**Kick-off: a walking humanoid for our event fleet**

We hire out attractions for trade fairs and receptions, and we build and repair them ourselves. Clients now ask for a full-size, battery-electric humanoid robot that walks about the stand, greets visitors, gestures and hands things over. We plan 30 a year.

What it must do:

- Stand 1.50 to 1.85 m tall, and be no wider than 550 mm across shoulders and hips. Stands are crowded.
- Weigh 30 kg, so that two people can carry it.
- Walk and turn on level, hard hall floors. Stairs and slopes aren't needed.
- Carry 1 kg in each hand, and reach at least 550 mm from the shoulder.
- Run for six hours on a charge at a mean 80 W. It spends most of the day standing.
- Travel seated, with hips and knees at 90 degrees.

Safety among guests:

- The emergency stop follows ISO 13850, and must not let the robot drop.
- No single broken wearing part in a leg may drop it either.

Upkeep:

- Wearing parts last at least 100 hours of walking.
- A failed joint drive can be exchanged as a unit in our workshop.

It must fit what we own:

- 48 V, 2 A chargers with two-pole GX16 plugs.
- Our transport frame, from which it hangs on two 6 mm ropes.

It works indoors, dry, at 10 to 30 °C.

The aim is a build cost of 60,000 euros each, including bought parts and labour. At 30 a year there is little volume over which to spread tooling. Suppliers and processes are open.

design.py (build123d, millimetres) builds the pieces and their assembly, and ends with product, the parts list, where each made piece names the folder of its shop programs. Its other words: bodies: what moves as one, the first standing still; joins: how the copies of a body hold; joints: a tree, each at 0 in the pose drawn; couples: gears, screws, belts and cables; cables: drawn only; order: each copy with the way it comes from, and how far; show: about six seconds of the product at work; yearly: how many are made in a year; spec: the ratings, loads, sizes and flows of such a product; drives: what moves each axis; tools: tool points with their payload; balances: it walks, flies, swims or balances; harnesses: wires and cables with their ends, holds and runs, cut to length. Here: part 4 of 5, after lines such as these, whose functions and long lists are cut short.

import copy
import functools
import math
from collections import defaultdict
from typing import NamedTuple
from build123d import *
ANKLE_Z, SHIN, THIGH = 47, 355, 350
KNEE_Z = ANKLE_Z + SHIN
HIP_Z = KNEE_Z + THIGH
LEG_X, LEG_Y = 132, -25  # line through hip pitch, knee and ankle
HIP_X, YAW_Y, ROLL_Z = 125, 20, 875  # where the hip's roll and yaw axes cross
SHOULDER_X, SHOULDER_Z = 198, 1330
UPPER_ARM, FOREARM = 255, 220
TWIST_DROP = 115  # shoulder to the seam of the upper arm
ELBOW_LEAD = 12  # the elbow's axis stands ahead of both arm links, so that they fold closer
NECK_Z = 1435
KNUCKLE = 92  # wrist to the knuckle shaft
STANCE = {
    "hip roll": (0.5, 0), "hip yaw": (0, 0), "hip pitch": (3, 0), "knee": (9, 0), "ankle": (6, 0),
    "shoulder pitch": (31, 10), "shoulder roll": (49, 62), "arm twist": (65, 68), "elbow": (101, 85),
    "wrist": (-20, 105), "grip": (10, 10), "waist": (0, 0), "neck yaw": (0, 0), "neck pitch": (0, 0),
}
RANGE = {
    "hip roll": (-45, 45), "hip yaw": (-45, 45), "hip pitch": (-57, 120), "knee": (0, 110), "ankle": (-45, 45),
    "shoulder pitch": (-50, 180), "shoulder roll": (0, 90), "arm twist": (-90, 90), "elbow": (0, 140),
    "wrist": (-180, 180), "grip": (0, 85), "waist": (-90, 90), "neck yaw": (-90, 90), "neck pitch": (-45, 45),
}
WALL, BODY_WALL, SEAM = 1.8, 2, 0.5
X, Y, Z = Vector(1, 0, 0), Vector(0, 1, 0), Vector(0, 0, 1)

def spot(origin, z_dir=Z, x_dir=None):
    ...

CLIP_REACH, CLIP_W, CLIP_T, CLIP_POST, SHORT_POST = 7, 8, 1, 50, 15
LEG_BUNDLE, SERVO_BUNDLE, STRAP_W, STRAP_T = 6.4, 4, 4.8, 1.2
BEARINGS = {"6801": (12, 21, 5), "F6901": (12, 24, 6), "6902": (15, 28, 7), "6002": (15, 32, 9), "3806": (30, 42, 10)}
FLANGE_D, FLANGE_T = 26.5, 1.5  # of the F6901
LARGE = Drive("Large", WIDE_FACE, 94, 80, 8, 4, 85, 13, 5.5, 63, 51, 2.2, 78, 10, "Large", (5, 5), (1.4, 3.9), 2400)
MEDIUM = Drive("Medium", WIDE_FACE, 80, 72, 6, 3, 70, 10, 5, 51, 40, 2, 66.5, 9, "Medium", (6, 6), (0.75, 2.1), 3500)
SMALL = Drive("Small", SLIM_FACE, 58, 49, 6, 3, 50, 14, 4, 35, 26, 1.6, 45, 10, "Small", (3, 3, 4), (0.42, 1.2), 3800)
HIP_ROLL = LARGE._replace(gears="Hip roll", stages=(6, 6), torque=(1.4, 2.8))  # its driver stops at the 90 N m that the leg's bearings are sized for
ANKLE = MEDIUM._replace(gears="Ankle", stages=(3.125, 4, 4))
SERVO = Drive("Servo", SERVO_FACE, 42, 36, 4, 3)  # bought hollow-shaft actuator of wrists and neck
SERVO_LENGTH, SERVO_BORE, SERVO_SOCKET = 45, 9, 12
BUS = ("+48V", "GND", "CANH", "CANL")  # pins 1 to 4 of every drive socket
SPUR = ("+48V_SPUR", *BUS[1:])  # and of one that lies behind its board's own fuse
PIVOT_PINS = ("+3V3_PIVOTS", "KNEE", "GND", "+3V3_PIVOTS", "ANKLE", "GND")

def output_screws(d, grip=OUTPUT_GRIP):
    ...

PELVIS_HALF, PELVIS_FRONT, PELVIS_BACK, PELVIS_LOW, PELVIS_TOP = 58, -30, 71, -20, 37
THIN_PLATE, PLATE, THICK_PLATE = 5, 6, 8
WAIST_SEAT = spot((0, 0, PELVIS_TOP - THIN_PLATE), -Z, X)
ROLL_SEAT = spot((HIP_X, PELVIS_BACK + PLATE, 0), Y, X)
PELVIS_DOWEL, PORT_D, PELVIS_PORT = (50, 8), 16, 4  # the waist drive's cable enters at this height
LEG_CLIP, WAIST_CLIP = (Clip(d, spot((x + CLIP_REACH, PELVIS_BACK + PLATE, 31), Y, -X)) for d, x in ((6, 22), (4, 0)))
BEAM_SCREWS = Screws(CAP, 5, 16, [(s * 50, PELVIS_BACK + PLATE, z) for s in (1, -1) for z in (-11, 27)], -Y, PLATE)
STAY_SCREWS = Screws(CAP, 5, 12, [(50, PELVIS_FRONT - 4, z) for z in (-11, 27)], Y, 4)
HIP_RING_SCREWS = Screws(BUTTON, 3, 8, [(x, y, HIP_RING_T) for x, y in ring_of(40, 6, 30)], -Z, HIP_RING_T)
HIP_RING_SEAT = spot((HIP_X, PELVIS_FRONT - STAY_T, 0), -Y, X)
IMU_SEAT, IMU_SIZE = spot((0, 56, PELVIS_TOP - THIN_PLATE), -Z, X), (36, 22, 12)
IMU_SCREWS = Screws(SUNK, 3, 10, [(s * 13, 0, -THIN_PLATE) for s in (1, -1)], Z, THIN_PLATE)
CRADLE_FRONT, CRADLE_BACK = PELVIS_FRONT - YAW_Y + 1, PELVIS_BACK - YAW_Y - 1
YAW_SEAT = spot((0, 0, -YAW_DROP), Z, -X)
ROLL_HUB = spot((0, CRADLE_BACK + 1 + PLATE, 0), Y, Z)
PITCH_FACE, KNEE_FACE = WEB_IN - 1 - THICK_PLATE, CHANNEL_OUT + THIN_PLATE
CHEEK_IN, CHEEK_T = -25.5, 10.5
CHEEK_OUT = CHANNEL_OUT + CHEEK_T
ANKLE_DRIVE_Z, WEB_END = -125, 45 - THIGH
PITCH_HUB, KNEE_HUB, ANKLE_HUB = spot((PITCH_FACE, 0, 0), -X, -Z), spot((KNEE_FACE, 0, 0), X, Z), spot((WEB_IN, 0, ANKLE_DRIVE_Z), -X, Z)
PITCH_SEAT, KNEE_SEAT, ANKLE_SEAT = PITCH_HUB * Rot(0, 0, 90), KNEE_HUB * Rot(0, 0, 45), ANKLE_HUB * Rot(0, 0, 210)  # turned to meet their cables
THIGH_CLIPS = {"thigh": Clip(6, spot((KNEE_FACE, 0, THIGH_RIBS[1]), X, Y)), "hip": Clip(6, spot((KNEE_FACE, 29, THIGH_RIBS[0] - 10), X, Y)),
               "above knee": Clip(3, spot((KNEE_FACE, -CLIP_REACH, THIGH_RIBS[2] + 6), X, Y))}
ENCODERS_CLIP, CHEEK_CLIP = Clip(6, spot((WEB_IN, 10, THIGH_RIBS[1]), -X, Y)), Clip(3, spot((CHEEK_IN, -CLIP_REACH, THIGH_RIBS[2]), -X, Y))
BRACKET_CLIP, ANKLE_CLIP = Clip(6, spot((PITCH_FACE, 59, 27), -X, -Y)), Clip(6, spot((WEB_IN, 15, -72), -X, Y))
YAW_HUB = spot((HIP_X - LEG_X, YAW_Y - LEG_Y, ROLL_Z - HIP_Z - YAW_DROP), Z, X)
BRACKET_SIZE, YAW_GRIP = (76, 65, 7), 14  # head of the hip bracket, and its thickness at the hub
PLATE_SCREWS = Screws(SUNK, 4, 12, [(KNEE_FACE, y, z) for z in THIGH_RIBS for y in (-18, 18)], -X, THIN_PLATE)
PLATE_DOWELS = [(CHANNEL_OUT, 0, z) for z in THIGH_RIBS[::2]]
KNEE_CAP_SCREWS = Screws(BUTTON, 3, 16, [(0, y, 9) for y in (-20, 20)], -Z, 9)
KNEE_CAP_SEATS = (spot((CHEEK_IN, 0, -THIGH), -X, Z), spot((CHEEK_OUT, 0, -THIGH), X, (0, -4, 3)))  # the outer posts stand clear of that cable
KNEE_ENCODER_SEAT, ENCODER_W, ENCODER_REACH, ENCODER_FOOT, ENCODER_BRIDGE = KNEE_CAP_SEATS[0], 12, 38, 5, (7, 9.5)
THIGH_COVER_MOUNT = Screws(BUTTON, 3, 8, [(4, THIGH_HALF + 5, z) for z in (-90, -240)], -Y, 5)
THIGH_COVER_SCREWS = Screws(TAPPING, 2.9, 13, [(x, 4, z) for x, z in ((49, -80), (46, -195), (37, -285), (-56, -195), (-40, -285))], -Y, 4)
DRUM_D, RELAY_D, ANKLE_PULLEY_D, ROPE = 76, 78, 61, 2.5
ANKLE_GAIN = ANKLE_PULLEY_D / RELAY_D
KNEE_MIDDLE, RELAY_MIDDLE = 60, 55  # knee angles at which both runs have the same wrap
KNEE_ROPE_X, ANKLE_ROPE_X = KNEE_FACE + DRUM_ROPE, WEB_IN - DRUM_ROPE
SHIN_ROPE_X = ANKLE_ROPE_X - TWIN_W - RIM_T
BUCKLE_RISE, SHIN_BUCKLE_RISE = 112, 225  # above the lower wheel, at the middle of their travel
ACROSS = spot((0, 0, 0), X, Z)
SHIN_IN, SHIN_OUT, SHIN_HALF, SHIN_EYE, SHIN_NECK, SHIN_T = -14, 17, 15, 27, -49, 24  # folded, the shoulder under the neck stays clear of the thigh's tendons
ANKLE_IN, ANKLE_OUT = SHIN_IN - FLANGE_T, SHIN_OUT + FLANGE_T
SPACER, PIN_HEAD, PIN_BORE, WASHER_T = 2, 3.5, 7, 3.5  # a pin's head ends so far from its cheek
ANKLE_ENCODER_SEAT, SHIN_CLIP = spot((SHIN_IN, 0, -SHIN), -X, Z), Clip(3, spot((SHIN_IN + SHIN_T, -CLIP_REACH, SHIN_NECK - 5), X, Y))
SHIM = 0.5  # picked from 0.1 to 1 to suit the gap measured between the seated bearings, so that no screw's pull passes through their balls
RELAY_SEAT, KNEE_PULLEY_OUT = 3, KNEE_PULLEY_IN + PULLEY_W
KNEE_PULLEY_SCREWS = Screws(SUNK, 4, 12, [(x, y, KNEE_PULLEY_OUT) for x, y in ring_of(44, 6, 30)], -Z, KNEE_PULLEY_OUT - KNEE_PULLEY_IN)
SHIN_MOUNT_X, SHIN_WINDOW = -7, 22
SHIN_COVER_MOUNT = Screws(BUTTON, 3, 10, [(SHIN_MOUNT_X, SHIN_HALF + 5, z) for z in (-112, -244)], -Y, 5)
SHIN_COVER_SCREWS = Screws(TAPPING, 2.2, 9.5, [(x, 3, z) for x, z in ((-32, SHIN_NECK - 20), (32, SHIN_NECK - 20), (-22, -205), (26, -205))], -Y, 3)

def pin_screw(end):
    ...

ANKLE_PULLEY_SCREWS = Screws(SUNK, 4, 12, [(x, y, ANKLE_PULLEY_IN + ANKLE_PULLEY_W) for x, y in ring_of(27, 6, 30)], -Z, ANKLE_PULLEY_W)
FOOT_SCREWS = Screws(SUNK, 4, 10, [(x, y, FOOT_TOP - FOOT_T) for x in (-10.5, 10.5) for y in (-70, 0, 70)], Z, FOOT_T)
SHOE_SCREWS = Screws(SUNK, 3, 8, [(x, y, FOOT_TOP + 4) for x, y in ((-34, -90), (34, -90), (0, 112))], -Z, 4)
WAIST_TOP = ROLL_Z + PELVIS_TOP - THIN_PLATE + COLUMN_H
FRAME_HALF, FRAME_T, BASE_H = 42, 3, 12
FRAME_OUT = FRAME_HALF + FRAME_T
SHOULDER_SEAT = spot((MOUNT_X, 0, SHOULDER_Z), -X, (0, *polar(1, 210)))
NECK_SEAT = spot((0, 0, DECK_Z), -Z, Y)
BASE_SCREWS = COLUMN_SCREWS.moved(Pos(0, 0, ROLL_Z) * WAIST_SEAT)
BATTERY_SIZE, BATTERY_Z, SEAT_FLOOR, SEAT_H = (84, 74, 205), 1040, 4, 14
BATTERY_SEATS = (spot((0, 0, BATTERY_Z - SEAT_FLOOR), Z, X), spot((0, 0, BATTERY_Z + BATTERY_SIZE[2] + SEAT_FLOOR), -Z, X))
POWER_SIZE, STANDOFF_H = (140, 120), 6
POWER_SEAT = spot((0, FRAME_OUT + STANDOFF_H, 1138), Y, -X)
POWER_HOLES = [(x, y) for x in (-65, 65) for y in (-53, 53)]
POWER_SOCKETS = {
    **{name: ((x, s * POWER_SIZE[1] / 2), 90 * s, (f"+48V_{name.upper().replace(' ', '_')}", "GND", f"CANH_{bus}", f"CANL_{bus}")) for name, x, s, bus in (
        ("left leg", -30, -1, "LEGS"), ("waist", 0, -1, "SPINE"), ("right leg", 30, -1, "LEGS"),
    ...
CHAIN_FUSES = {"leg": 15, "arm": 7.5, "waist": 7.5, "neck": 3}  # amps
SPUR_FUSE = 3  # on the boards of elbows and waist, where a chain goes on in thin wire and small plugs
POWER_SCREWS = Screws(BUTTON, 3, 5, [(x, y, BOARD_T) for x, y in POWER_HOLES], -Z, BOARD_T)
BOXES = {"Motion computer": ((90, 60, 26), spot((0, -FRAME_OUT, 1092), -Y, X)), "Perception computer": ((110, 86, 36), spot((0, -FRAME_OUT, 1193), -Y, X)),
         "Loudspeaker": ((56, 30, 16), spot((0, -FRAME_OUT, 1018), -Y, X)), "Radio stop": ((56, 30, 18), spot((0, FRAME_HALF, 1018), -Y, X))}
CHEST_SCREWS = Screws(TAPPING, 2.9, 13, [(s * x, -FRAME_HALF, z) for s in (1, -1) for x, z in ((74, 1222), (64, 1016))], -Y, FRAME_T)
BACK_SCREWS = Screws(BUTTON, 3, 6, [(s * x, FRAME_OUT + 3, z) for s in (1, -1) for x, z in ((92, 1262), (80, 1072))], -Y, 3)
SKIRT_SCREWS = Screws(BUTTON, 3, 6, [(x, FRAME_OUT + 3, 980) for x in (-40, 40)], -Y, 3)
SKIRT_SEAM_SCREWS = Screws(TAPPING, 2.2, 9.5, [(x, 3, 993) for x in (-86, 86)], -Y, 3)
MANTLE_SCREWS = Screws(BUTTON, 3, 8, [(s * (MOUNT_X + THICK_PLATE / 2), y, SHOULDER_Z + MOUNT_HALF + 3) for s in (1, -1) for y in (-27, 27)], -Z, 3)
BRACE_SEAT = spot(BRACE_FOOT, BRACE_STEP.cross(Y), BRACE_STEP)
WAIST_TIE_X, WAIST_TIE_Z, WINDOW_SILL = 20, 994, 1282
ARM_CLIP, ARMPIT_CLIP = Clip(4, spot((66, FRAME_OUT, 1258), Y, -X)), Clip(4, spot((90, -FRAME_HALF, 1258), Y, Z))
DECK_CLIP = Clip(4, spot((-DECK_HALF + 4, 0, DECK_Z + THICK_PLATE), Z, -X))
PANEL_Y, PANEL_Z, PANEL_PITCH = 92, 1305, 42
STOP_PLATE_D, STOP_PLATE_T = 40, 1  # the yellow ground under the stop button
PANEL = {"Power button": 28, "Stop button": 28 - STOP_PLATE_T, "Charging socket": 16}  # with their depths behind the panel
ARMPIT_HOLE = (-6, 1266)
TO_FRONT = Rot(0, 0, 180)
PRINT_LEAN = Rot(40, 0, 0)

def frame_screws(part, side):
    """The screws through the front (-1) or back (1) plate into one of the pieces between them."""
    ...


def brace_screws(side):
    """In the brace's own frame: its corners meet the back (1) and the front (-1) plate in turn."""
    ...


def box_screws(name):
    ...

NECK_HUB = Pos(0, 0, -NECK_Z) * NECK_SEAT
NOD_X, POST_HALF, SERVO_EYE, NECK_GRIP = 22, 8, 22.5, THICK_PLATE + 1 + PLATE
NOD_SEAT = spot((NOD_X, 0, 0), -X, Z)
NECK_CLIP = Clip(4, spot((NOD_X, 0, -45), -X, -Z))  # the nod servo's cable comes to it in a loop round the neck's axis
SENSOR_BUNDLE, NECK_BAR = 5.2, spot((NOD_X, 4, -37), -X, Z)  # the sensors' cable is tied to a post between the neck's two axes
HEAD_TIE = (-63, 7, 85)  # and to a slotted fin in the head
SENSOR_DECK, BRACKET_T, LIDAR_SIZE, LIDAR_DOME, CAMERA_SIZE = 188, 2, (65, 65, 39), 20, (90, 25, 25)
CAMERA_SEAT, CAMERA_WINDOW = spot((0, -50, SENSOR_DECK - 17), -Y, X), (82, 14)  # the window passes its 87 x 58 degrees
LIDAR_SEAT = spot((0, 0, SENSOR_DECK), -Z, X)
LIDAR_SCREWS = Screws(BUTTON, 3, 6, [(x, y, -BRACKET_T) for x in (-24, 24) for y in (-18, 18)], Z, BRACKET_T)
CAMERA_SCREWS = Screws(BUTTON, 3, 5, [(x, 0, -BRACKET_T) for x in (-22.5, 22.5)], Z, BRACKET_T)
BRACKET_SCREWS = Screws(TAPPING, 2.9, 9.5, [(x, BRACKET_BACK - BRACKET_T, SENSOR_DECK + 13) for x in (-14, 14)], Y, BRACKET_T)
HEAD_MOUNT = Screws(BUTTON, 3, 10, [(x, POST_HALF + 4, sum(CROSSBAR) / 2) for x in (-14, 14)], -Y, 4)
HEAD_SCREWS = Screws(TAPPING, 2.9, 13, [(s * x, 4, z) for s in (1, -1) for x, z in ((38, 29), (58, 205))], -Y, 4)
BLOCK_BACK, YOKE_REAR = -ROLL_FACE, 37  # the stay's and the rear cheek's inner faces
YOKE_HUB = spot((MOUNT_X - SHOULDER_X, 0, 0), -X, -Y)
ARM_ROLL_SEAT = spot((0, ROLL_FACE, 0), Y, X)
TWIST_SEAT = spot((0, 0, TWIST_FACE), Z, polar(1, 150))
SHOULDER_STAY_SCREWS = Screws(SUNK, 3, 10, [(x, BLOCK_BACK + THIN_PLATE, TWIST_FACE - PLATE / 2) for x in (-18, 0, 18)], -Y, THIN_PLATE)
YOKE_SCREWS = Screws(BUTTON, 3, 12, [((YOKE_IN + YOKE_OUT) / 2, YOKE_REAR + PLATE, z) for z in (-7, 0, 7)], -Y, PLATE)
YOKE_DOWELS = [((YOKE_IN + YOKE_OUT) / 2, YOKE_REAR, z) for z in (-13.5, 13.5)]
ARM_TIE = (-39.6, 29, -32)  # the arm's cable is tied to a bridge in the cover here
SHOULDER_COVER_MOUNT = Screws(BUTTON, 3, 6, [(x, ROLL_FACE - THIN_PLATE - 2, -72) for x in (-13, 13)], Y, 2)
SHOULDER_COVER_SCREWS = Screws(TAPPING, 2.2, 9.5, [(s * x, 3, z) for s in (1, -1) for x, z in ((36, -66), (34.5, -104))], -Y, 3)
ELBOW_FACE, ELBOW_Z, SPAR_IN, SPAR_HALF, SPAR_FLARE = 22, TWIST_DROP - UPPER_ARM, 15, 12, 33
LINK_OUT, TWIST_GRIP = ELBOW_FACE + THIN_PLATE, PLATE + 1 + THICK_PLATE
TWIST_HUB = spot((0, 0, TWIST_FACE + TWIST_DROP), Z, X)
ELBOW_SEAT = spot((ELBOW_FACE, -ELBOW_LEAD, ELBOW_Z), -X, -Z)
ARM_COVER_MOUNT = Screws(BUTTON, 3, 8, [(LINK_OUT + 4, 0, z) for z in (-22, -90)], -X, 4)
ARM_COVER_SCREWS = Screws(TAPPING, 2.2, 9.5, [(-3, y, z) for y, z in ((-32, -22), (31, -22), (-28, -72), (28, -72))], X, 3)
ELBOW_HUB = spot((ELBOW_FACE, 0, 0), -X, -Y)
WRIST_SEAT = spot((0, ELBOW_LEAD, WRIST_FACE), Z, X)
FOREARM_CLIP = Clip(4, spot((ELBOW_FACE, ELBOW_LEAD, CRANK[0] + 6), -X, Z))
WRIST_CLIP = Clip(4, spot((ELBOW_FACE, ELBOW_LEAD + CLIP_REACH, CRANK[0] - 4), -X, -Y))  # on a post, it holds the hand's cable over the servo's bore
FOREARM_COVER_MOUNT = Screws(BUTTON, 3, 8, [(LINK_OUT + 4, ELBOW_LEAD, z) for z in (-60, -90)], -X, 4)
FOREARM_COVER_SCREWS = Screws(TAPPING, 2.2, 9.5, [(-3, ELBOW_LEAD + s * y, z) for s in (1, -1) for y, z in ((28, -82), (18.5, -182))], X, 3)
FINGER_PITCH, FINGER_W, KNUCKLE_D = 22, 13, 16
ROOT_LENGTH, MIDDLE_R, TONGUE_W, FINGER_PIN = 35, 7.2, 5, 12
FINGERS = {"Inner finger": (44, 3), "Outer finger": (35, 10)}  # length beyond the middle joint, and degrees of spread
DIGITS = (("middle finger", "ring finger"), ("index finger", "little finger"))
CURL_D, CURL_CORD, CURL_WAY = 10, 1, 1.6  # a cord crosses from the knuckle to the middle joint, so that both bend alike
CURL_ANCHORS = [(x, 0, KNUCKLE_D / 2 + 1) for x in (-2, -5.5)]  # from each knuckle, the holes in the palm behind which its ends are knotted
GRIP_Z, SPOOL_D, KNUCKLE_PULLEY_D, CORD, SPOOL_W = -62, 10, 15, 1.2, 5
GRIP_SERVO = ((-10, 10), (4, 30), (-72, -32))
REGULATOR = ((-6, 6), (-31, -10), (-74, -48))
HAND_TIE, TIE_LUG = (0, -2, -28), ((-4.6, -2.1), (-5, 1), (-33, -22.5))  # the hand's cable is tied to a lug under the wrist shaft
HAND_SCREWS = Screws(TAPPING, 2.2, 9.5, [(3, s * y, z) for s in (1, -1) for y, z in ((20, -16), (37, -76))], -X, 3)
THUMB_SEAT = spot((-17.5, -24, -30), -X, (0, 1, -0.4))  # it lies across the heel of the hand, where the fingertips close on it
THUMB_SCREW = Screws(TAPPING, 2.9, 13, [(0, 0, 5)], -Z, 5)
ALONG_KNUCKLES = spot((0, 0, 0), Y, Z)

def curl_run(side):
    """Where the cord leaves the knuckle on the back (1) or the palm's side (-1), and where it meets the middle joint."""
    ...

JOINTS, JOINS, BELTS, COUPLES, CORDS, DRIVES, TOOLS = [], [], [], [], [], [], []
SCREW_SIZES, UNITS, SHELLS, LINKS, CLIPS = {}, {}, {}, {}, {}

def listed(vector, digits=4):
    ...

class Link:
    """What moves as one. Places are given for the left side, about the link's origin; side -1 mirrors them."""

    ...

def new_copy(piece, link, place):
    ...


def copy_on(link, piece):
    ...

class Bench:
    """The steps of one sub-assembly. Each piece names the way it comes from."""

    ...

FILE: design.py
def build_leg(bench, pelvis, side):
    """Hangs one leg on the pelvis, joint by joint."""
    hips, word = pelvis.on_side(side), "left" if side > 0 else "right"
    cradle = hips.axis("hip roll", "hip cradle", (HIP_X, YAW_Y, ROLL_Z), -Y, side)
    swivel = cradle.axis("hip yaw", "hip bracket", (HIP_X, YAW_Y, ROLL_Z), Z, side)
    swivel.origin = Vector(LEG_X, LEG_Y, HIP_Z)
    thigh = swivel.axis("hip pitch", "thigh", (LEG_X, LEG_Y, HIP_Z), -X, side)
    shin = thigh.axis("knee", "shin", (LEG_X, LEG_Y, KNEE_Z), X, side)
    foot = shin.axis("ankle", "foot", (LEG_X, LEG_Y, ANKLE_Z), -X, side)
    knee_drum = thigh.wheel(f"{word} knee drum", thigh.point((0, 0, 0)), shin.about)
    ankle_drum = thigh.wheel(f"{word} ankle drum", thigh.point((0, 0, ANKLE_DRIVE_Z)), foot.about)
    relay = shin.wheel(f"{word} ankle relay", shin.point((0, 0, 0)), foot.about)
    outward = thigh.way(X)
    bend, tilt = STANCE["knee"][side < 0], -ANKLE_GAIN * STANCE["ankle"][side < 0]
    knee_turn, ankle_turn = bend - KNEE_MIDDLE, bend + tilt - RELAY_MIDDLE
    knee_hub, ankle_hub = KNEE_HUB * Rot(0, 0, knee_turn), ANKLE_HUB * Rot(0, 0, -ankle_turn)
    knee_seat, relay_seat = ACROSS * Rot(0, 0, -KNEE_MIDDLE), ACROSS * Rot(0, 0, tilt)

    bench.drive(HIP_ROLL, hips, ROLL_SEAT, PLATE, cradle, ROLL_HUB)
    swing = bench.put("Hip cradle", cradle, way=-Y, handed=True)
    bench.screw_hub(LARGE, cradle, ROLL_HUB)
    pin = bench.put("Roll pin", cradle, spot((0, CRADLE_FRONT, 0), -Y), -Y, join=(swing, "press"))
    bench.dowel(hips, [(PELVIS_DOWEL[0], PELVIS_FRONT, PELVIS_DOWEL[1])], -Y, "Pelvis-1")
    stay = bench.put_handed("Hip stay", hips, -Y)
    bench.screw(STAY_SCREWS, hips)
    JOINS.append([bench.bearing("6902", hips, cradle, hips.place(spot(HIP_RING_SEAT.position, Y)), -Y, stay), pin, "press"])
    bench.put("Hip ring", hips, HIP_RING_SEAT, -Y)
    bench.screw(HIP_RING_SCREWS.moved(HIP_RING_SEAT), hips)
    bench.drive(MEDIUM, cradle, YAW_SEAT, THIN_PLATE, swivel, YAW_HUB)
    bench.put_handed("Hip bracket", swivel, -Z)
    yaw_screws = output_screws(MEDIUM, YAW_GRIP).moved(YAW_HUB)
    for way in (X, -X):  # from both sides of the web
        bench.screw(yaw_screws._replace(points=[p for p in yaw_screws.points if (p.X - PITCH_FACE) * way.X > 0]), swivel, beside=way)
    bench.post(f"{word} bracket", BRACKET_CLIP, swivel, -Z)
    bench.drive(LARGE, swivel, PITCH_SEAT, THICK_PLATE, thigh, PITCH_HUB)

    upper = Bench(f"{word} thigh frame")
    frame = upper.put("Thigh frame", thigh)
    upper.drive(ANKLE, thigh, ANKLE_SEAT * Rot(0, 0, 90 - 90 * side), THIN_PLATE, ankle_drum, ankle_hub, foot.joint, ANKLE_GAIN)
    DRIVES[-1]["with"] = shin.joint
    low_drum = upper.drum(MEDIUM, ankle_drum, ankle_hub, X)
    upper.dowel(thigh, PLATE_DOWELS, X, frame)
    upper.post(f"{word} ankle", ANKLE_CLIP, thigh, Y)
    upper.post(f"{word} encoders", ENCODERS_CLIP, thigh, -X, SHORT_POST)
    upper.clip(f"{word} cheek", CHEEK_CLIP, thigh)
    bench.take(upper, outward)
    bench.screw_hub(LARGE, thigh, PITCH_HUB)

    shoe = Bench(f"{word} foot")
    plate = shoe.put("Foot plate", foot, handed=True)
    shoe.put("Foot keel", foot)
    shoe.screw(FOOT_SCREWS, foot)
    heel = Bench(f"{word} ankle pulley")
    heel_wheel = heel.put("Ankle pulley", foot, ACROSS)
    heel.stop(heel_wheel, foot, ACROSS, ANKLE_PULLEY_D, SHIN_ROPE_X, 180)
    shoe.take(heel, foot.way(X))
    shoe.screw(ANKLE_PULLEY_SCREWS.moved(ACROSS), foot)
    shoe.put("Shoe", foot, handed=True)
    shoe.screw(SHOE_SCREWS, foot)
    shoe.put("Sole", foot, way=-Z, join=(plate, "glue"), handed=True)

    lower = Bench(f"{word} lower leg")
    bar = lower.put("Shin frame", shin)
    knee_wheel = lower.put("Knee pulley", shin, knee_seat, X)
    lower.screw(KNEE_PULLEY_SCREWS.moved(ACROSS), shin)
    lower.stop(knee_wheel, shin, knee_seat, DRUM_D, KNEE_ROPE_X, 180)
    lower.post(f"{word} below knee", SHIN_CLIP, shin, X, SHORT_POST)
    for x, way in ((ANKLE_IN, X), (ANKLE_OUT, -X)):
        lower.bearing("F6901", shin, foot, foot.place(spot(X * x, way)), foot.way(-way), bar)
        for name, start in (("Ankle spacer", 0), ("Ankle shim", SPACER + FLANGE_T)):
            ring = new_copy(name, foot, foot.place(spot(X * x + way * (BEARINGS["F6901"][2] + start), way)))
            lower.steps.append({"put": [ring], "path": [listed(shin.way(way) * 5), listed(shin.way(-Z) * 40)]})
    lower.take(shoe, shin.way(-Z))
    ankle_pin = lower.put("Ankle pin", foot, ACROSS, -X)
    lower.put("Ankle washer", foot, spot(X * ANKLE_OUT, X), X)
    lower.screw(pin_screw(ANKLE_OUT).moved(ACROSS), foot)
    lower.pivot_encoder(shin, ANKLE_ENCODER_SEAT, foot, ankle_pin)
    bench.take(lower, outward)
    bench.put("Knee shim", shin, spot(X * SHIN_IN, -X), -X)
    bench.put("Knee spacer", shin, spot(X * (SHIN_IN - SHIM), -X), -X)
    bench.bearing("6002", thigh, shin, shin.place(spot(X * CHEEK_IN, X)), -outward, frame)
    knee_pin = bench.put("Knee pin", shin, ACROSS, -X)
    idler = Bench(f"{word} relay")
    relay_wheel = idler.put_handed("Relay pulley", relay, where=relay_seat)
    idler.bearing("3806", relay, shin, shin.place(spot(X * RELAY_SEAT, X)), outward, relay_wheel)
    idler.stop(relay_wheel, relay, relay_seat, RELAY_D, SHIN_ROPE_X, 0)
    idler.stop(relay_wheel, relay, relay_seat, DRUM_D, ANKLE_ROPE_X, 180 - RELAY_MIDDLE)
    bench.take(idler, outward)
    bench.put("Relay sleeve", shin, ACROSS, X)

    lid = Bench(f"{word} thigh plate")
    cover = lid.put("Thigh plate", thigh)
    lid.drive(LARGE, thigh, KNEE_SEAT, THIN_PLATE, knee_drum, knee_hub, shin.joint)
    top_drum = lid.drum(LARGE, knee_drum, knee_hub, -X)
    bench.take(lid, outward)
    bench.screw(PLATE_SCREWS, thigh)
    for name, clip in THIGH_CLIPS.items():
        bench.clip(f"{word} {name}", clip, thigh)
    bench.clip(f"{word} leg", LEG_CLIP, hips)
    bench.strap(f"{word} roll out", LARGE, cradle.joint, hips, 20 * side, 26)
    bench.strap(f"{word} yaw in", MEDIUM, swivel.joint, cradle, 180, 26)
    bench.strap(f"{word} yaw out", MEDIUM, swivel.joint, cradle, 0, 18.5)
    bench.bearing("6002", thigh, shin, shin.place(spot(X * CHEEK_OUT, -X)), outward, cover)
    bench.put("Knee washer", shin, spot(X * CHEEK_OUT, X), X)
    bench.screw(pin_screw(CHEEK_OUT).moved(ACROSS), shin)
    bench.pivot_encoder(thigh, KNEE_ENCODER_SEAT, shin, knee_pin)

    for piece, link, start, sizes, follows, leads, between in (
            ("Knee tendon", thigh, (KNEE_ROPE_X, 0, 0), (DRUM_D, DRUM_D, THIGH, BUCKLE_RISE, knee_turn), knee_drum, shin, [top_drum, knee_wheel]),
            ("Lower ankle tendon", shin, (SHIN_ROPE_X, 0, 0), (RELAY_D, ANKLE_PULLEY_D, SHIN, SHIN_BUCKLE_RISE, tilt), relay, foot, [relay_wheel, heel_wheel]),
            ("Upper ankle tendon", thigh, (ANKLE_ROPE_X, 0, ANKLE_DRIVE_Z), (DRUM_D, DRUM_D, THIGH + ANKLE_DRIVE_Z, BUCKLE_RISE, ankle_turn),
             ankle_drum, relay, [low_drum, relay_wheel])):
        rope = bench.tendon(piece, link, spot(start, X, Z), *sizes)
        BELTS.append({"follows": follows.joint, "drive": leads.joint, "between": between, "belt": rope})


def cover_leg(bench, word):
    thigh, shin = LINKS[f"{word} thigh"], LINKS[f"{word} shin"]
    for name, link, mount, screws in (("Thigh", thigh, THIGH_COVER_MOUNT, THIGH_COVER_SCREWS), ("Shin", shin, SHIN_COVER_MOUNT, SHIN_COVER_SCREWS)):
        bench.put_handed(f"{name} back", link, Y, 80)
        bench.screw(mount, link)
        bench.put_handed(f"{name} front", link, -Y, 80)
        bench.screw(screws, link)
    for seat in KNEE_CAP_SEATS:
        bench.put("Knee cap", thigh, seat, Plane(seat).z_dir, 30)
        bench.screw(KNEE_CAP_SCREWS.moved(seat), thigh)


def build_torso(bench, torso, neck, yokes):
    bench.put("Waist column", torso, Pos(0, 0, ROLL_Z) * WAIST_SEAT)
    bench.screw_hub(MEDIUM, torso, Pos(0, 0, ROLL_Z) * WAIST_SEAT)
    bench.put("Torso base", torso)
    bench.screw(BASE_SCREWS, torso)
    plates = {-1: Bench("front plate"), 1: Bench("back plate")}
    for side, plate in plates.items():
        sheet = plate.put(plate.name.capitalize(), torso)
        plate.put("Edge grommet", torso, Pos(0, side * (FRAME_HALF + FRAME_T / 2), WINDOW_SILL), Z, 10, join=(sheet, "glue"))
        for word, hand in (("left", 1), ("right", -1)):
            plate.clip(*((f"{word} arm", ARM_CLIP) if side > 0 else (f"{word} armpit", ARMPIT_CLIP)), torso.on_side(hand))
        for name, (_, seat) in BOXES.items():
            if seat.position.Y * side > 0:
                plate.put(name, torso, seat, Plane(seat).z_dir)
                plate.screw(box_screws(name).moved(seat), torso)
    plates[1].step([new_copy("Standoff", torso, torso.place(POWER_SEAT * Pos(x, y, -STANDOFF_H))) for x, y in POWER_HOLES], Y, 10)
    plates[1].put("Power board", torso, POWER_SEAT, Y)
    plates[1].screw(POWER_SCREWS.moved(POWER_SEAT), torso)
    bench.take(plates[-1], -Y)
    bench.screw(frame_screws("base", -1), torso)
    for yoke in yokes:
        mount, flank = Bench(f"{yoke.joint} mount"), torso.on_side(yoke.side)
        mount.put("Shoulder mount", flank)
        mount.drive(MEDIUM, flank, SHOULDER_SEAT, THICK_PLATE, yoke, YOKE_HUB)
        bench.take(mount, Y, 100)
    bench.screw(frame_screws("mounts", -1), torso)
    deck = Bench("neck deck")
    deck.put("Neck deck", torso)
    deck.drive(SERVO, torso, NECK_SEAT, THICK_PLATE, neck, NECK_HUB)
    deck.clip("deck", DECK_CLIP, torso)
    bench.take(deck, Y, 100)
    bench.screw(frame_screws("deck", -1), torso)
    pack = Bench("battery")
    pack.put("Battery", torso, Pos(0, 0, BATTERY_Z))
    for seat in BATTERY_SEATS:
        pack.put("Battery seat", torso, seat, -Plane(seat).z_dir)
    bench.take(pack, Y, 100)
    bench.screw(frame_screws("battery", -1), torso)
    flanks = [torso.on_side(hand) for hand in (1, -1)]
    for flank in flanks:
        bench.step([new_copy("Side brace", torso, flank.place(BRACE_SEAT) * turned_over(flank))], Y, 100)
        bench.screw(brace_screws(-1).moved(BRACE_SEAT), flank)
    bench.take(plates[1], Y)
    for part in ("base", "mounts", "deck", "battery"):
        bench.screw(frame_screws(part, 1), torso)
    for flank in flanks:
        bench.screw(brace_screws(1).moved(BRACE_SEAT), flank)


def build_head(bench, neck, head):
    post = bench.put("Neck post", neck)
    bench.put("Neck grommet", neck, Pos(NECK_HUB.position), Z, 20, join=(post, "press"))
    bench.screw_hub(SERVO, neck, NECK_HUB, NECK_GRIP)
    bench.clip("neck", NECK_CLIP, neck)
    bench.put("Clip post", neck, NECK_BAR, -X, 10)
    bench.drive(SERVO, neck, NOD_SEAT, THIN_PLATE, head, NOD_SEAT)
    bench.strap("nod", SERVO, head.joint, neck, 180, SERVO_LENGTH - 8)
    bench.put("Head bracket", head, way=X)
    bench.screw_hub(SERVO, head, NOD_SEAT)
    bench.put("Head back", head, way=Y, travel=100)
    bench.screw(HEAD_MOUNT, head)
    eyes = Bench("sensors")
    eyes.put("Sensor bracket", head)
    for name, seat, screws in (("Depth camera", CAMERA_SEAT, CAMERA_SCREWS), ("Lidar", LIDAR_SEAT, LIDAR_SCREWS)):
        eyes.put(name, head, seat, Plane(seat).z_dir)
        eyes.screw(screws.moved(seat), head)
    bench.take(eyes, -Y, 100)
    bench.screw(BRACKET_SCREWS, head)


def curl_cord(hand, fingers, tip, knuckle):
    """A figure of eight from the palm over the knuckle, round the middle joint and back."""
    (a, b), (d, c) = curl_run(1), curl_run(-1)
    first, last = (knuckle + at - Z * KNUCKLE for at in CURL_ANCHORS)
    way = ((hand, first, -Z), (fingers, knuckle + a, b - a), (fingers, knuckle + b, b - a), (tip, -Z * CURL_D / 2, X),
           (fingers, knuckle + c, d - c), (fingers, knuckle + d, d - c), (hand, last, Z))
    return {"d": CURL_CORD, "finish": "black", "through": [[link.name, listed(link.point(at), 2), listed(link.way(along))] for link, at, along in way]}


def turned_over(link):
    return Rot(90 - 90 * link.side, 0, 0)

def build_arm(bench, yoke):
    side, word = yoke.side, yoke.name.split()[0]
    shoulder = yoke.axis("shoulder roll", "shoulder", (SHOULDER_X, 0, SHOULDER_Z), -Y, side)
    arm = shoulder.axis("arm twist", "upper arm", (SHOULDER_X, 0, SHOULDER_Z - TWIST_DROP), Z, side)
    forearm = arm.axis("elbow", "forearm", (SHOULDER_X, -ELBOW_LEAD, SHOULDER_Z - UPPER_ARM), -X, side)
    hand = forearm.axis("wrist", "hand", (SHOULDER_X, 0, SHOULDER_Z - UPPER_ARM - FOREARM), Z, side)
    fingers = hand.axis("grip", "fingers", (SHOULDER_X, 0, SHOULDER_Z - UPPER_ARM - FOREARM - KNUCKLE), Y, side)
    spool = hand.wheel(f"{word} grip spool", hand.point((0, 0, GRIP_Z)), fingers.about)

    bench.put("Shoulder yoke", yoke, turned_over(yoke), X)
    bench.screw_hub(MEDIUM, yoke, YOKE_HUB)
    top = Bench(f"{word} shoulder")
    top.put("Shoulder block", shoulder, handed=True)
    top.drive(SMALL, shoulder, TWIST_SEAT, PLATE, arm, TWIST_HUB)
    top.drive(SMALL, shoulder, ARM_ROLL_SEAT, THIN_PLATE, yoke, ARM_ROLL_SEAT, reverse=True)
    top.put_handed("Shoulder front", shoulder, -Y, 45)
    top.screw(SHOULDER_COVER_MOUNT, shoulder)
    bench.take(top, shoulder.way(Y), 80)
    bench.screw_hub(SMALL, yoke, ARM_ROLL_SEAT)
    stirrup = Bench(f"{word} shoulder stay")
    stay = stirrup.put("Shoulder stay", shoulder, handed=True)
    stirrup.bearing("F6901", shoulder, yoke, shoulder.place(spot(Y * (BLOCK_BACK + THIN_PLATE + FLANGE_T), -Y)), shoulder.way(Y), stay)
    bench.take(stirrup, shoulder.way(Y), 30)
    bench.screw(SHOULDER_STAY_SCREWS, shoulder)
    bench.put_handed("Arm spar", arm, -Z)
    bench.screw_hub(SMALL, arm, TWIST_HUB, TWIST_GRIP)
    bench.drive(SMALL, arm, ELBOW_SEAT, THIN_PLATE, forearm, ELBOW_HUB, board="Fused driver board")
    bench.put_handed("Forearm spar", forearm, X)
    bench.screw_hub(SMALL, forearm, ELBOW_HUB)
    bench.clip(f"{word} forearm", FOREARM_CLIP, forearm)
    bench.drive(SERVO, forearm, WRIST_SEAT, THIN_PLATE, hand, tube := Pos(0, -ELBOW_LEAD, FOREARM) * WRIST_SEAT)
    bench.post(f"{word} wrist", WRIST_CLIP, forearm, -X, SHORT_POST)
    bench.put("Wrist shaft", hand, tube, -Z)
    bench.screw_hub(SERVO, hand, tube)

    palm = bench.put_handed("Palm", hand, -X, 30)
    bench.put("Hand regulator", hand, way=X, handed=True)
    at, wound = Pos(0, 0, GRIP_Z) * ALONG_KNUCKLES, (STANCE["grip"][side < 0] - sum(RANGE["grip"]) / 2) * KNUCKLE_PULLEY_D / SPOOL_D
    case, output = new_copy("Grip servo case", hand, hand.place(handed=True)), new_copy("Grip servo output", spool, spool.place(at * Rot(0, 0, wound)))
    bench.step([case, output], hand.way(X), 60)
    row = Bench(f"{word} fingers")
    row.put("Knuckle shaft", fingers)
    pulley = row.put("Knuckle pulley", fingers, ALONG_KNUCKLES, Y)
    for k, name in enumerate(FINGERS):
        for s in (1, -1):
            knuckle = Y * s * (k + 0.5) * FINGER_PITCH
            tip = fingers.axis("grip", DIGITS[k][s > 0], tuple(fingers.origin + knuckle - Z * ROOT_LENGTH), Y, side, follower=True)
            digit = Bench(tip.name)
            root = new_copy("Finger root", fingers, fingers.place(Pos(knuckle), handed=True) * Rot(0, 0, 90 - 90 * s + 180 * k))
            digit.step([root], Z, 0)
            place = tip.place(handed=True) * Rot(0, 0, 90 - 90 * s)  # a finger of the other hand, turned round, spreads the other way
            digit.step([new_copy(f"{name} {'left' if s == side else 'right'}", tip, place)], tip.way(-Z), 20)
            digit.put("Finger pin", fingers, spot(knuckle - Z * ROOT_LENGTH - Y * FINGER_PIN / 2, Y), Y, 20, join=(root, "press"))
            row.take(digit, fingers.way(s * Y))
            COUPLES.append({"follows": tip.joint, "drive": fingers.joint, "ratio": 1, "cable": True})
            CORDS.append(curl_cord(hand, fingers, tip, knuckle))
    bench.take(row, hand.way(X))
    bench.thread(cord := new_copy("Grip cord", hand, hand.place(at)))
    BELTS.append({"follows": spool.joint, "drive": fingers.joint, "between": [output, pulley], "belt": cord})
    DRIVES.append({"joint": fingers.joint, "by": [case, output], "rated": 1.1, "peak": 3.2, "speed": 360})  # 20 N on a 50 mm bottle; a hooked kilogram asks 0.6 N m
    TOOLS.append({"on": palm, "at": listed(hand.point((-25, 0, -80))), "payload_kg": 1})
    bench.put("Thumb", hand, THUMB_SEAT, -X)
    bench.screw(THUMB_SCREW.moved(THUMB_SEAT), hand)


def cover_arm(bench, word):
    bench.put_handed("Shoulder back", LINKS[f"{word} shoulder"], Y, 45)
    bench.screw(SHOULDER_COVER_SCREWS, LINKS[f"{word} shoulder"])
    yoke, fork = LINKS[f"{word} shoulder yoke"], Bench(f"{word} yoke cheek")
    bench.dowel(yoke, YOKE_DOWELS, Y, copy_on(yoke, "Shoulder yoke"))
    cheek = fork.put("Yoke cheek", yoke, turned_over(yoke))
    fork.put("Shoulder pin", yoke, spot(Y * (YOKE_REAR + PLATE), -Y), Y, 20, join=(cheek, "press"))
    bench.take(fork, yoke.way(Y), 30)
    bench.screw(YOKE_SCREWS, yoke)
    for name, body, mount, screws in (("Arm", "upper arm", ARM_COVER_MOUNT, ARM_COVER_SCREWS), ("Forearm", "forearm", FOREARM_COVER_MOUNT, FOREARM_COVER_SCREWS)):
        link = LINKS[f"{word} {body}"]
        bench.put_handed(f"{name} outer", link, X, 45)
        bench.screw(mount, link)
        bench.put_handed(f"{name} inner", link, -X, 45)
        bench.screw(screws, link)
    bench.put_handed("Hand back", LINKS[f"{word} hand"], X, 30)
    bench.screw(HAND_SCREWS, LINKS[f"{word} hand"])


def build_robot():
    """From the pelvis outward; the covers go on last, over the wiring."""
    bench, pelvis = Bench("robot"), Link("pelvis", (0, 0, ROLL_Z))
    torso = pelvis.axis("waist", "torso", (0, 0, WAIST_TOP), Z)
    torso.origin = Vector()
    neck = torso.axis("neck yaw", "neck", (0, 0, NECK_Z), Z)
    head = neck.axis("neck pitch", "head", (0, 0, NECK_Z), X)
    yokes = [torso.axis("shoulder pitch", "shoulder yoke", (SHOULDER_X, 0, SHOULDER_Z), -X, side) for side in (1, -1)]
    box = bench.put("Pelvis", pelvis)
    bench.put("Pelvis grommet", pelvis, spot((0, PELVIS_BACK, PELVIS_PORT), Y), Y, 10)
    bench.drive(MEDIUM, pelvis, WAIST_SEAT, THIN_PLATE, torso, Pos(0, 0, ROLL_Z) * WAIST_SEAT, board="Fused driver board")
    bench.put("Inertial sensor", pelvis, IMU_SEAT, -Z)
    bench.screw(IMU_SCREWS.moved(IMU_SEAT), pelvis)
    bench.dowel(pelvis, [(s * PELVIS_DOWEL[0], PELVIS_BACK, PELVIS_DOWEL[1]) for s in (1, -1)], Y, box)
    bench.put("Hip beam", pelvis, way=Y)
    bench.screw(BEAM_SCREWS, pelvis)
    bench.clip("waist", WAIST_CLIP, pelvis)
    for side in (1, -1):
        build_leg(bench, pelvis, side)
    build_torso(bench, torso, neck, yokes)
    build_head(bench, neck, head)
    for yoke in yokes:
        build_arm(bench, yoke)
    for word in ("left", "right"):
        cover_leg(bench, word)
        cover_arm(bench, word)
    bench.put("Head front", head, way=-Y, travel=100)
    bench.screw(HEAD_SCREWS, head)
    for name, way in (("Mantle front", -Y), ("Mantle back", Y)):
        bench.put(name, torso, way=way, travel=120)
    bench.screw(MANTLE_SCREWS, torso)
    for name, way, screws in (("Skirt front", -Y, SKIRT_SCREWS.moved(TO_FRONT)), ("Skirt back", Y, SKIRT_SCREWS)):
        bench.put(name, torso, way=way, travel=120)
        bench.screw(screws, torso)
    bench.screw(SKIRT_SEAM_SCREWS, torso)
    bench.put("Chest", torso, PRINT_LEAN.inverse(), -Y, 120)
    bench.screw(CHEST_SCREWS, torso)
    back = Bench("back")
    back.put("Back", torso, PRINT_LEAN.inverse())
    back.put("Stop plate", torso, spot((0, PANEL_Y, PANEL_Z), Y, X), Y)
    for k, name in enumerate(PANEL):
        seat = spot(((k - 1) * PANEL_PITCH, PANEL_Y, PANEL_Z), Y, X)
        back.put(name, torso, seat * Pos(0, 0, STOP_PLATE_T if name == "Stop button" else 0), Y)
        back.put("Panel nut", torso, seat * spot((0, 0, -BODY_WALL), -Z), -Y, 30)
    bench.take(back, Y, 120)
    bench.screw(BACK_SCREWS, torso)
    return bench.steps


ORDER = build_robot()


# Rails: battery 48 V (39 to 54.6), main fuse 30 A. Drive rail 48 V, behind two relays and a transistor switch, with a blade fuse for each chain
#   and a fused brake chopper at 57 V. Wrists, hands and inertial sensor lie behind 3 A fuses on the boards of elbows and waist.
#   Logic 12 V 5 A from the power board's converter, for both computers, the lidar, the relays and the radio stop.
#   Camera 5 V 0.4 A from the perception computer; grip servos 7.4 V 3 A from the hand regulators; pivot encoders 3.3 V 0.1 A from the ankle's board.
# A leg has 15 A without end, and 22 A for a second: hip and knee at peak torque and half speed. The motion computer shares this among its five
#   drives, and holds the pack to 30 A, or 44 for a second. An arm has 7.5 A, or 11 for a second.
# Motors: each frameless motor, its Hall sensors and its thermistor are soldered to the driver board on its end bell; the servos hold their own drivers.
#   48 V and CAN loop from board to board: hip roll, yaw, pitch, ankle, knee; shoulder pitch, roll, twist, elbow, wrist, grip;
#   neck yaw, neck pitch; waist, inertial sensor. A knee's second socket takes a service lead. Each of the three CAN buses is terminated in its two last units.
# Encoders: each board reads its drive's output, which turns less than once round. Knee and ankle have a second encoder on their pivots,
#   cabled to the ankle's board: the joints are steered by these, and the difference from the drums tells of a tendon that has gone slack.
# Stop: power button, stop button and radio relay lie in one loop. When it opens, the drives crouch the robot; 2.5 s later each relay's own timer
#   cuts the drive rail, whatever the software does. There are no brakes or fans: it is parked seated, and tried out on ropes from its lifting eyes.
HARNESSES = []
BUS_COLOURS = ("brown", "black", "grey", "blue")
LEG_WIRE, ARM_WIRE = (16, CHAIN_FUSES["leg"]), (20, CHAIN_FUSES["arm"])  # AWG, and amps of the fuse ahead
NECK_WIRE, SERVO_WIRE = (22, CHAIN_FUSES["neck"]), (22, SPUR_FUSE)
BUS_PLUG = {"by": "XT30 2+2"}  # the CAN pair is soldered to its two signal pins
CAN_PAIR = ("2x0.08 twisted-pair robot cable", 1.6)
ENCODER_CABLE = ("3x0.08 screened robot cable", 3)
USB_CABLE, LAN_CABLE = ("4x0.08 screened robot cable, one pair of 90 ohm", 2.6), ("4x0.05 screened robot cable, two pairs of 100 ohm", 2.6)


def board_socket(joint, ref):
    return {"board": UNITS[joint][0], "ref": ref, **BUS_PLUG}


def power_socket(name):
    nets = POWER_SOCKETS[name][2]
    plug = BUS_PLUG | {"keyed": "labelled only; all six chains have one pin order"} if nets[0].startswith(BUS[0]) else {"keyed": "tied so that it reaches no other socket"}
    return {"board": "Power board-1", "ref": f"J{list(POWER_SOCKETS).index(name) + 2}", **plug}


def socket(unit, link, by, at, out, row, **more):
    return {"on": unit, "by": by, "at": listed(link.point(at)), "out": listed(link.way(out)), "row": listed(link.way(row)), **more}


def servo_socket(joint, side):
    unit, frame = UNITS[joint]
    back = Plane(frame * Pos(side * SERVO_SOCKET, 0, SERVO_LENGTH))
    return {"on": unit, "by": "JST PA 4", "at": listed(back.origin), "out": listed(back.z_dir), "row": listed(back.y_dir)}


def tie(link, piece, at, along):
    return {"tie": copy_on(link, piece), "at": listed(link.point(at)), "along": listed(link.way(along))}


def cap_tie(joint, d, across):
    """A tie round the bar of a drive's cap, on the joint's axis."""
    frame = UNITS[joint][1]
    return {"tie": SHELLS[joint][1], "at": listed((frame * Pos(0, 0, d.length + across / 2 + 0.1)).position), "along": listed(Plane(frame).y_dir)}


def led(link, *points):
    return [listed(link.point(p), 1) for p in points]


def harness(name, after, ends, runs, cover=None, **leads):
    """Each run lists ends, holds, free lengths and the points along which it is led."""
    holds = []
    for run in runs:
        holds += [item for item in run if isinstance(item, dict) and item not in holds]
    runs = [[f"hold{holds.index(item) + 1}" if isinstance(item, dict) else item for item in run] for run in runs]
    HARNESSES.append({"name": name.capitalize(), "after": after, "ends": ends, "holds": {f"hold{k}": hold for k, hold in enumerate(holds, 1)},
                      "runs": [{"via": run, "cover": cover} if cover else run for run in runs], **leads})


def cable(size, start, end, nets, first_pin=1, amps=0.05):
    """A cable whose cores have the same pins at both ends."""
    colours = BUS_COLOURS[2:] if len(nets) == 2 else ("red", "white", "green", "black")
    return {"kind": size[0], "d": size[1], "from": start, "to": end,
            "cores": [[net, str(first_pin + k), str(first_pin + k), colours[k], amps] for k, net in enumerate(nets)]}


def hop(name, after, start, end, wire, *way, nets=BUS, cover="braid"):
    """Supply and a twisted CAN pair, from one unit of a chain to the next."""
    size, amps = wire
    names = [net if net == plain else f"{net}>{plain}" for net, plain in zip(nets, BUS)]
    wires = [[names[k], f"from.{k + 1}", f"to.{k + 1}", f"AWG{size} {BUS_COLOURS[k]} silicone", amps] for k in (0, 1)]
    harness(name, after, {"from": start, "to": end}, [["from", *way, "to"]], cover, wires=wires, cables=[cable(CAN_PAIR, "from", "to", names[2:], 3)])


def feed(chain, after, end, wire, *way):
    hop(f"{chain} feed", after, power_socket(chain), end, wire, *way, nets=POWER_SOCKETS[chain][2])


def next_drive(word, first, second, after, wire, *way, **more):
    """The right ankle drive is turned half round, so that its encoders' socket looks the same way as the left one's; the bus runs through it backward."""
    first, second = f"{word} {first}", f"{word} {second}"
    hop(second, after, board_socket(first, "J1" if first == "right ankle" else "J2"), board_socket(second, "J2" if second == "right ankle" else "J1"), wire, *way, **more)


def wire_leg(word, side):
    torso, thigh = LINKS["torso"].on_side(side), LINKS[f"{word} thigh"]
    cradle, bracket = LINKS[f"{word} hip cradle"], LINKS[f"{word} hip bracket"]
    feed(f"{word} leg", "@back plate", board_socket(f"{word} hip roll", "J1"), LEG_WIRE, 80, tie(torso, "Back plate", (WAIST_TIE_X, FRAME_OUT + LEG_BUNDLE / 2, WAIST_TIE_Z), -Z),
         170, *led(torso, (22, 56, 955), (24, 90, 940)), CLIPS[f"{word} leg"], 115, *led(torso, (45, 115, 875)))
    next_drive(word, "hip roll", "hip yaw", "@back plate", LEG_WIRE, 54, *led(cradle, (46, 108, -6)), CLIPS[f"{word} roll out"],
               117, *led(cradle, (52, 55, -24), (50, 18, -38)), CLIPS[f"{word} yaw in"], 36)
    next_drive(word, "hip yaw", "hip pitch", "@back plate", LEG_WIRE, 43, CLIPS[f"{word} yaw out"], 110, *led(cradle, (-62, 0, -58)), CLIPS[f"{word} bracket"], 40)
    next_drive(word, "hip pitch", "ankle", "@back plate", LEG_WIRE, 105, *led(bracket, (-79, -44, 12), (-83, -28, 34), (-85, -6, 26)),
               cap_tie(f"{word} hip pitch", LARGE, LEG_BUNDLE), 122, *led(thigh, (-86, 8, -36)), CLIPS[f"{word} ankle"], 29)
    next_drive(word, "ankle", "knee", "@back plate", LEG_WIRE, 145, *led(thigh, (-58, -22, -166), (-42, -19, -188), (-10, -3, -207), (14, 7, -205)), CLIPS[f"{word} thigh"],
               122, CLIPS[f"{word} hip"], 90, *led(thigh, (35, 40, -48), (62, 39, -40)))


def wire_pivots(word):
    """The ankle's cable crosses the knee over its axis, under the outer cap."""
    thigh, shin = LINKS[f"{word} thigh"], LINKS[f"{word} shin"]
    ends, cables, fork, rail = {"board": {"board": UNITS[f"{word} ankle"][0], "ref": "J3"}}, [], CLIPS[f"{word} encoders"], SHIN_WINDOW / 2 - 1.6
    for k, (name, link, seat) in enumerate((("knee", thigh, KNEE_ENCODER_SEAT), ("ankle", shin, ANKLE_ENCODER_SEAT))):
        ends[name] = socket(copy_on(link, "Pivot encoder"), link, "JST GH 3", (seat * Pos(ENCODER_REACH, 0, ENCODER_FOOT / 2)).position, Z, Y)
        cores = enumerate(zip(PIVOT_PINS[3 * k:], ("red", "white", "black")), 1)
        cables.append({"kind": ENCODER_CABLE[0], "d": ENCODER_CABLE[1], "from": "board", "to": name,
                       "cores": [[net, str(3 * k + pin), str(pin), colour, 0.02] for pin, (net, colour) in cores]})
    harness(f"{word} pivot encoders", "@back plate", ends,
            [["board", 110, fork], [fork, 117, CLIPS[f"{word} cheek"], 13, "knee"],
             [fork, 127, *led(thigh, (0, 8, -238)), CLIPS[f"{word} above knee"], 124, *led(shin, (32, 0, 0)), CLIPS[f"{word} below knee"],
              102, *led(shin, (16, 4, -110)), tie(shin, "Shin frame", (0, rail, -148), -Z),
              131, *led(shin, (-16.5, 6, -180), (-16.5, 8, -244)), tie(shin, "Shin frame", (SHIN_IN - 1.6, rail, -268), -Z), 47, "ankle"]], cables=cables)


def wire_arm(word, side):
    torso = LINKS["torso"].on_side(side)
    shoulder, arm, forearm, hand = (LINKS[f"{word} {name}"] for name in ("shoulder", "upper arm", "forearm", "hand"))
    after, regulator = copy_on(hand, "Thumb"), copy_on(hand, "Hand regulator")
    feed(f"{word} arm", "@back plate", board_socket(f"{word} shoulder pitch", "J1"), ARM_WIRE, 56, CLIPS[f"{word} arm"], 115, *led(torso, (62, 54, 1325)))
    next_drive(word, "shoulder pitch", "shoulder roll", after, ARM_WIRE, 70, *led(torso, (64, -35, 1290)), CLIPS[f"{word} armpit"],
               260, *led(torso, (125, -20, 1262), (148, *ARMPIT_HOLE), (175, 20, 1250)), *led(shoulder, (-52, 40, -55)),
               tie(shoulder, "Shoulder back", ARM_TIE, (0.1, -0.1, 1)) | {"after": copy_on(shoulder, "Shoulder back")}, 38 if side > 0 else 37)
    next_drive(word, "shoulder roll", "arm twist", after, ARM_WIRE, 65, *led(shoulder, (36, 10, -15), (35, -8, -32)), cover=None)
    next_drive(word, "arm twist", "elbow", after, ARM_WIRE, 200, *led(shoulder, (-30, 18, -52), (-30, 18, -90)), *led(arm, (-20, 0, 0), (-15, -15, -25)),
               tie(arm, "Arm spar", (SPAR_IN - 2.2, 9.5, -60), -Z), 82, *led(arm, (-10, 0, -86)))
    hop(f"{word} wrist", after, board_socket(f"{word} elbow", "J2"), servo_socket(f"{word} wrist", 1), SERVO_WIRE,
        87, *led(arm, (-35, -2, ELBOW_Z - 38), (-39, 14, ELBOW_Z - 22), (-40, 8, ELBOW_Z - 4)), cap_tie(f"{word} elbow", SMALL, SERVO_BUNDLE),
        117, *led(forearm, (-41, -20, -16), (-24, -6, -38)), CLIPS[f"{word} forearm"], 42, nets=SPUR)
    hop(f"{word} hand", after, servo_socket(f"{word} wrist", -1) | {"fitted_in_place": True}, socket(regulator, hand, "lead", (0, -25, REGULATOR[2][1]), Z, Y),
        SERVO_WIRE, 55, *led(forearm, (-8, ELBOW_LEAD, -38)), CLIPS[f"{word} wrist"], 210, *led(hand, (0, 0, 148), (0, 0, 90), (0, 0, -10)),
        tie(hand, "Palm", HAND_TIE, -Z), 34)
    harness(f"{word} grip", after, {"from": socket(regulator, hand, "JST PA 4", (0, -15.5, REGULATOR[2][1]), Z, Y),
                                    "to": socket(copy_on(hand, "Grip servo case"), hand, "lead", (0, GRIP_SERVO[1][0], -37), -Y, X)},
            [["from", 25, "to"]], "twisted",
            wires=[[net, f"from.{pin}", f"to.{pin}", f"AWG{24 if pin < 3 else 28} {colour} silicone", 3 if pin < 3 else 0.05]
                   for pin, (net, colour) in enumerate(zip(("+7V4", *BUS[1:]), BUS_COLOURS), 1)])


def wire_trunk():
    torso, pelvis, neck, head = (LINKS[name] for name in ("torso", "pelvis", "neck", "head"))
    after, edge = "@back plate", -FRAME_OUT - 13

    def port(name, by, side, z):
        (width, _, _), seat = BOXES[name]
        return socket(f"{name}-1", torso, by, seat.position + Vector(side * width / 2, 0, z) + 10 * Plane(seat).z_dir, side * X, Z)

    def pair(nets, first, second, size, amps, colours=BUS_COLOURS):
        return [[net, f"{first[0]}.{first[1] + k}", f"{second[0]}.{second[1] + k}", f"AWG{size} {colours[k]} silicone", amps] for k, net in enumerate(nets)]

    feed("waist", after, board_socket("waist", "J1") | {"fitted_in_place": True}, ARM_WIRE, 80, tie(torso, "Back plate", (0, FRAME_OUT + 2.3, WAIST_TIE_Z), -Z),
         165, *led(torso, (0, 56, 955), (0, 90, 940)), CLIPS["waist"], 145, *led(pelvis, (0, PELVIS_BACK, PELVIS_PORT), (-30, 48, -6), (-48, 15, -16)))
    hop("inertial sensor", after, board_socket("waist", "J2"), socket("Inertial sensor-1", pelvis, "JST PA 4", (IMU_SEAT * Pos(10, 0, IMU_SIZE[2])).position, -Z, X),
        SERVO_WIRE, 100, *led(pelvis, (46, 15, -16), (30, 46, -6)), nets=SPUR)
    feed("neck", after, servo_socket("neck yaw", 1), NECK_WIRE, 62, tie(torso, "Back plate", (0, FRAME_OUT + 2, 1259), Z), 90, *led(torso, (0, 34, 1290)))
    hop("neck pitch", "Head bracket-1", servo_socket("neck yaw", -1), servo_socket("neck pitch", 1), NECK_WIRE,
        120, *led(torso, (-14, -18, 1298), (-29, -22, 1320), (-32, -18, 1362)), CLIPS["deck"],
        115, *led(torso, (-27, 24, 1374), (-2, 36, 1378), (19, 20, 1382)), CLIPS["neck"],
        56, *led(neck, (15, -10, -46), (3, -3, -30)), CLIPS["nod"], 52, *led(neck, (-33, 0, -8)))
    harness("battery", after, {"pack": socket("Battery-1", torso, "lead", (BATTERY_SIZE[0] / 2, 0, 1114), X, Z), "board": {"board": "Power board-1", "ref": "J1"}},
            [["pack", 125, *led(torso, (95, 12, 1114), (106, 40, 1110)), "board"]], wires=pair(("GND", "PACK"), ("pack", 1), ("board", 1), 12, 30, ("black", "red")))
    harness("radio stop", after, {"board": power_socket("radio"), "radio": port("Radio stop", "JST PA 4", 1, 0)},
            [["board", 90, *led(torso, (103, 44, 1170)), tie(torso, "Back plate", (85, FRAME_HALF - 2.2, 1121), -Z),
              145, *led(torso, (80, 30, 1070), (62, 30, 1026)), "radio"]], "twisted", wires=pair(POWER_SOCKETS["radio"][2], ("board", 1), ("radio", 1), 22, 0.1))
    fork, strut = {"at": [-90, -52, 1140], "along": [0.6, -0.8, 0]}, tie(torso, "Back plate", (-85, FRAME_HALF - 2.6, 1112), -Z)
    harness("computer supply", after, {"board": power_socket("computers"), "gpu": port("Perception computer", "Micro-Fit 1x2", -1, -25),
                                       "cpu": port("Motion computer", "Micro-Fit 1x2", -1, 15)},
            [["board", 70, *led(torso, (-102, 44, 1140)), strut, 140, *led(torso, (-90, 15, 1090), (-102, -30, 1136)), fork], [fork, 45, "gpu"], [fork, 55, "cpu"]], "twisted",
            wires=pair(("+12V", "GND"), ("board", 1), ("gpu", 1), 20, 2.5) + pair(("+12V", "GND"), ("board", 3), ("cpu", 1), 20, 0.7))
    harness("bus link", after, {"board": {"board": "Power board-1", "ref": "J11"}, "cpu": port("Motion computer", "JST GH 4", -1, -5)},
            [["board", 160, *led(torso, (-100, 40, 1116), (-110, -20, 1122)), tie(torso, "Front plate", (-91.5, -FRAME_HALF - 1.5, 1092), -Z), 80, "cpu"]],
            cables=[cable(USB_CABLE, "board", "cpu", ("VBUS", "USB_DM", "USB_DP", "GND"))])
    harness("network", after, {"gpu": port("Perception computer", "RJ45", 1, -15), "cpu": port("Motion computer", "RJ45", 1, 12)},
            [["gpu", 115, *led(torso, (105, edge, 1140)), "cpu"]], cables=[{"kind": "slim Cat6 patch cable", "d": 3.6, "from": "gpu", "to": "cpu", "amps": 0.05}])
    harness("loudspeaker", after, {"cpu": port("Motion computer", "JST PH 2", 1, -15), "speaker": socket("Loudspeaker-1", torso, "lead", (10, edge + 5, 1033), Z, X)},
            [["cpu", 90, *led(torso, (60, edge, 1062), (30, edge, 1048)), "speaker"]], "twisted", wires=pair(("SPK+", "SPK-"), ("cpu", 1), ("speaker", 1), 26, 0.8))
    panel = {name: socket(f"{name}-1", torso, "solder", ((k - 1) * PANEL_PITCH, PANEL_Y - depth, PANEL_Z), -Z, X, pitch=5)
             for k, (name, depth) in enumerate(PANEL.items())}
    fork = {"at": [-14, 60, 1265], "along": [0, 0, 1]}
    harness("back panel", after, {"board": power_socket("panel"), "key": panel["Power button"], "stop": panel["Stop button"], "charger": panel["Charging socket"]},
            [["board", 80, fork], [fork, 55, "key"], [fork, 45, "stop"], [fork, 80, "charger"]],
            wires=[wire for k, (end, amps) in enumerate((("key", 1), ("stop", 0.01), ("charger", 2)))
                   for wire in pair(POWER_SOCKETS["panel"][2][2 * k:2 * k + 2], ("board", 2 * k + 1), (end, 1), 22, amps)])
    top, crown = BOXES["Perception computer"][1].position.Z + 43, {"at": [-66, -10, NECK_Z + 150], "along": [0, 0, 1]}
    trunk = tie(torso, "Front plate", (0, -FRAME_OUT - SENSOR_BUNDLE / 2, 1262), Z)
    harness("head sensors", "@sensors",
            {"net": socket("Perception computer-1", torso, "JST GH 6", (-6, edge + 7, top), Z, X, fitted_in_place=True),
             "usb": socket("Perception computer-1", torso, "JST GH 4", (6, edge + 7, top), Z, X, fitted_in_place=True),
             "lidar": socket("Lidar-1", head, "JST GH 6", (-LIDAR_SIZE[0] / 2, 0, SENSOR_DECK - 12), -X, Y),
             "camera": socket("Depth camera-1", head, "JST GH 4", CAMERA_SEAT.position - 38 * X, Y, Z)},
            [["net", 24, trunk], ["usb", 24, trunk], [crown, 45, "lidar"], [crown, 55, "camera"],
             [trunk, 186, *led(torso, (2, -35, 1290), (4, -8, 1291), (0, 0, 1315), (0, 0, 1378)),
              tie(neck, "Clip post", (NECK_BAR * Pos(0, -5.4, 35)).position, (-1, 0, 0.3)),
              150, *led(head, (-28, -7, -20), (-30, -10, 5), (-40, -19, 36)), tie(head, "Head back", Vector(HEAD_TIE) - Y * SENSOR_BUNDLE / 2, Z), 70, crown]],
            wires=pair(("+12V", "GND"), ("net", 1), ("lidar", 1), 28, 0.55),
            cables=[cable(LAN_CABLE, "net", "lidar", ("TX+", "TX-", "RX+", "RX-"), 3), cable(USB_CABLE, "usb", "camera", ("+5V", "D-", "D+", "GND"), amps=0.4)])


wire_trunk()
for limb_side in (("left", 1), ("right", -1)):
    wire_leg(*limb_side)
    wire_pivots(limb_side[0])
    wire_arm(*limb_side)

# ---------------------------------------------------------------- list of pieces
ALLOY, STEEL, NYLON = "aluminium 7075-T6", "stainless steel 303", "PA12"
BLACK_METAL, BLACK, WHITE = "black anodised", "#19191b plastic", "#ececee paint"
SIZES = (LARGE, MEDIUM, SMALL)


def made(material, finish, *names):
    return {name: {"folder": name.lower().replace(" ", "_"), "material": material, "finish": finish} for name in names}


def pairs(*names):
    return [f"{name} {word}" for name in names for word in ("left", "right")]
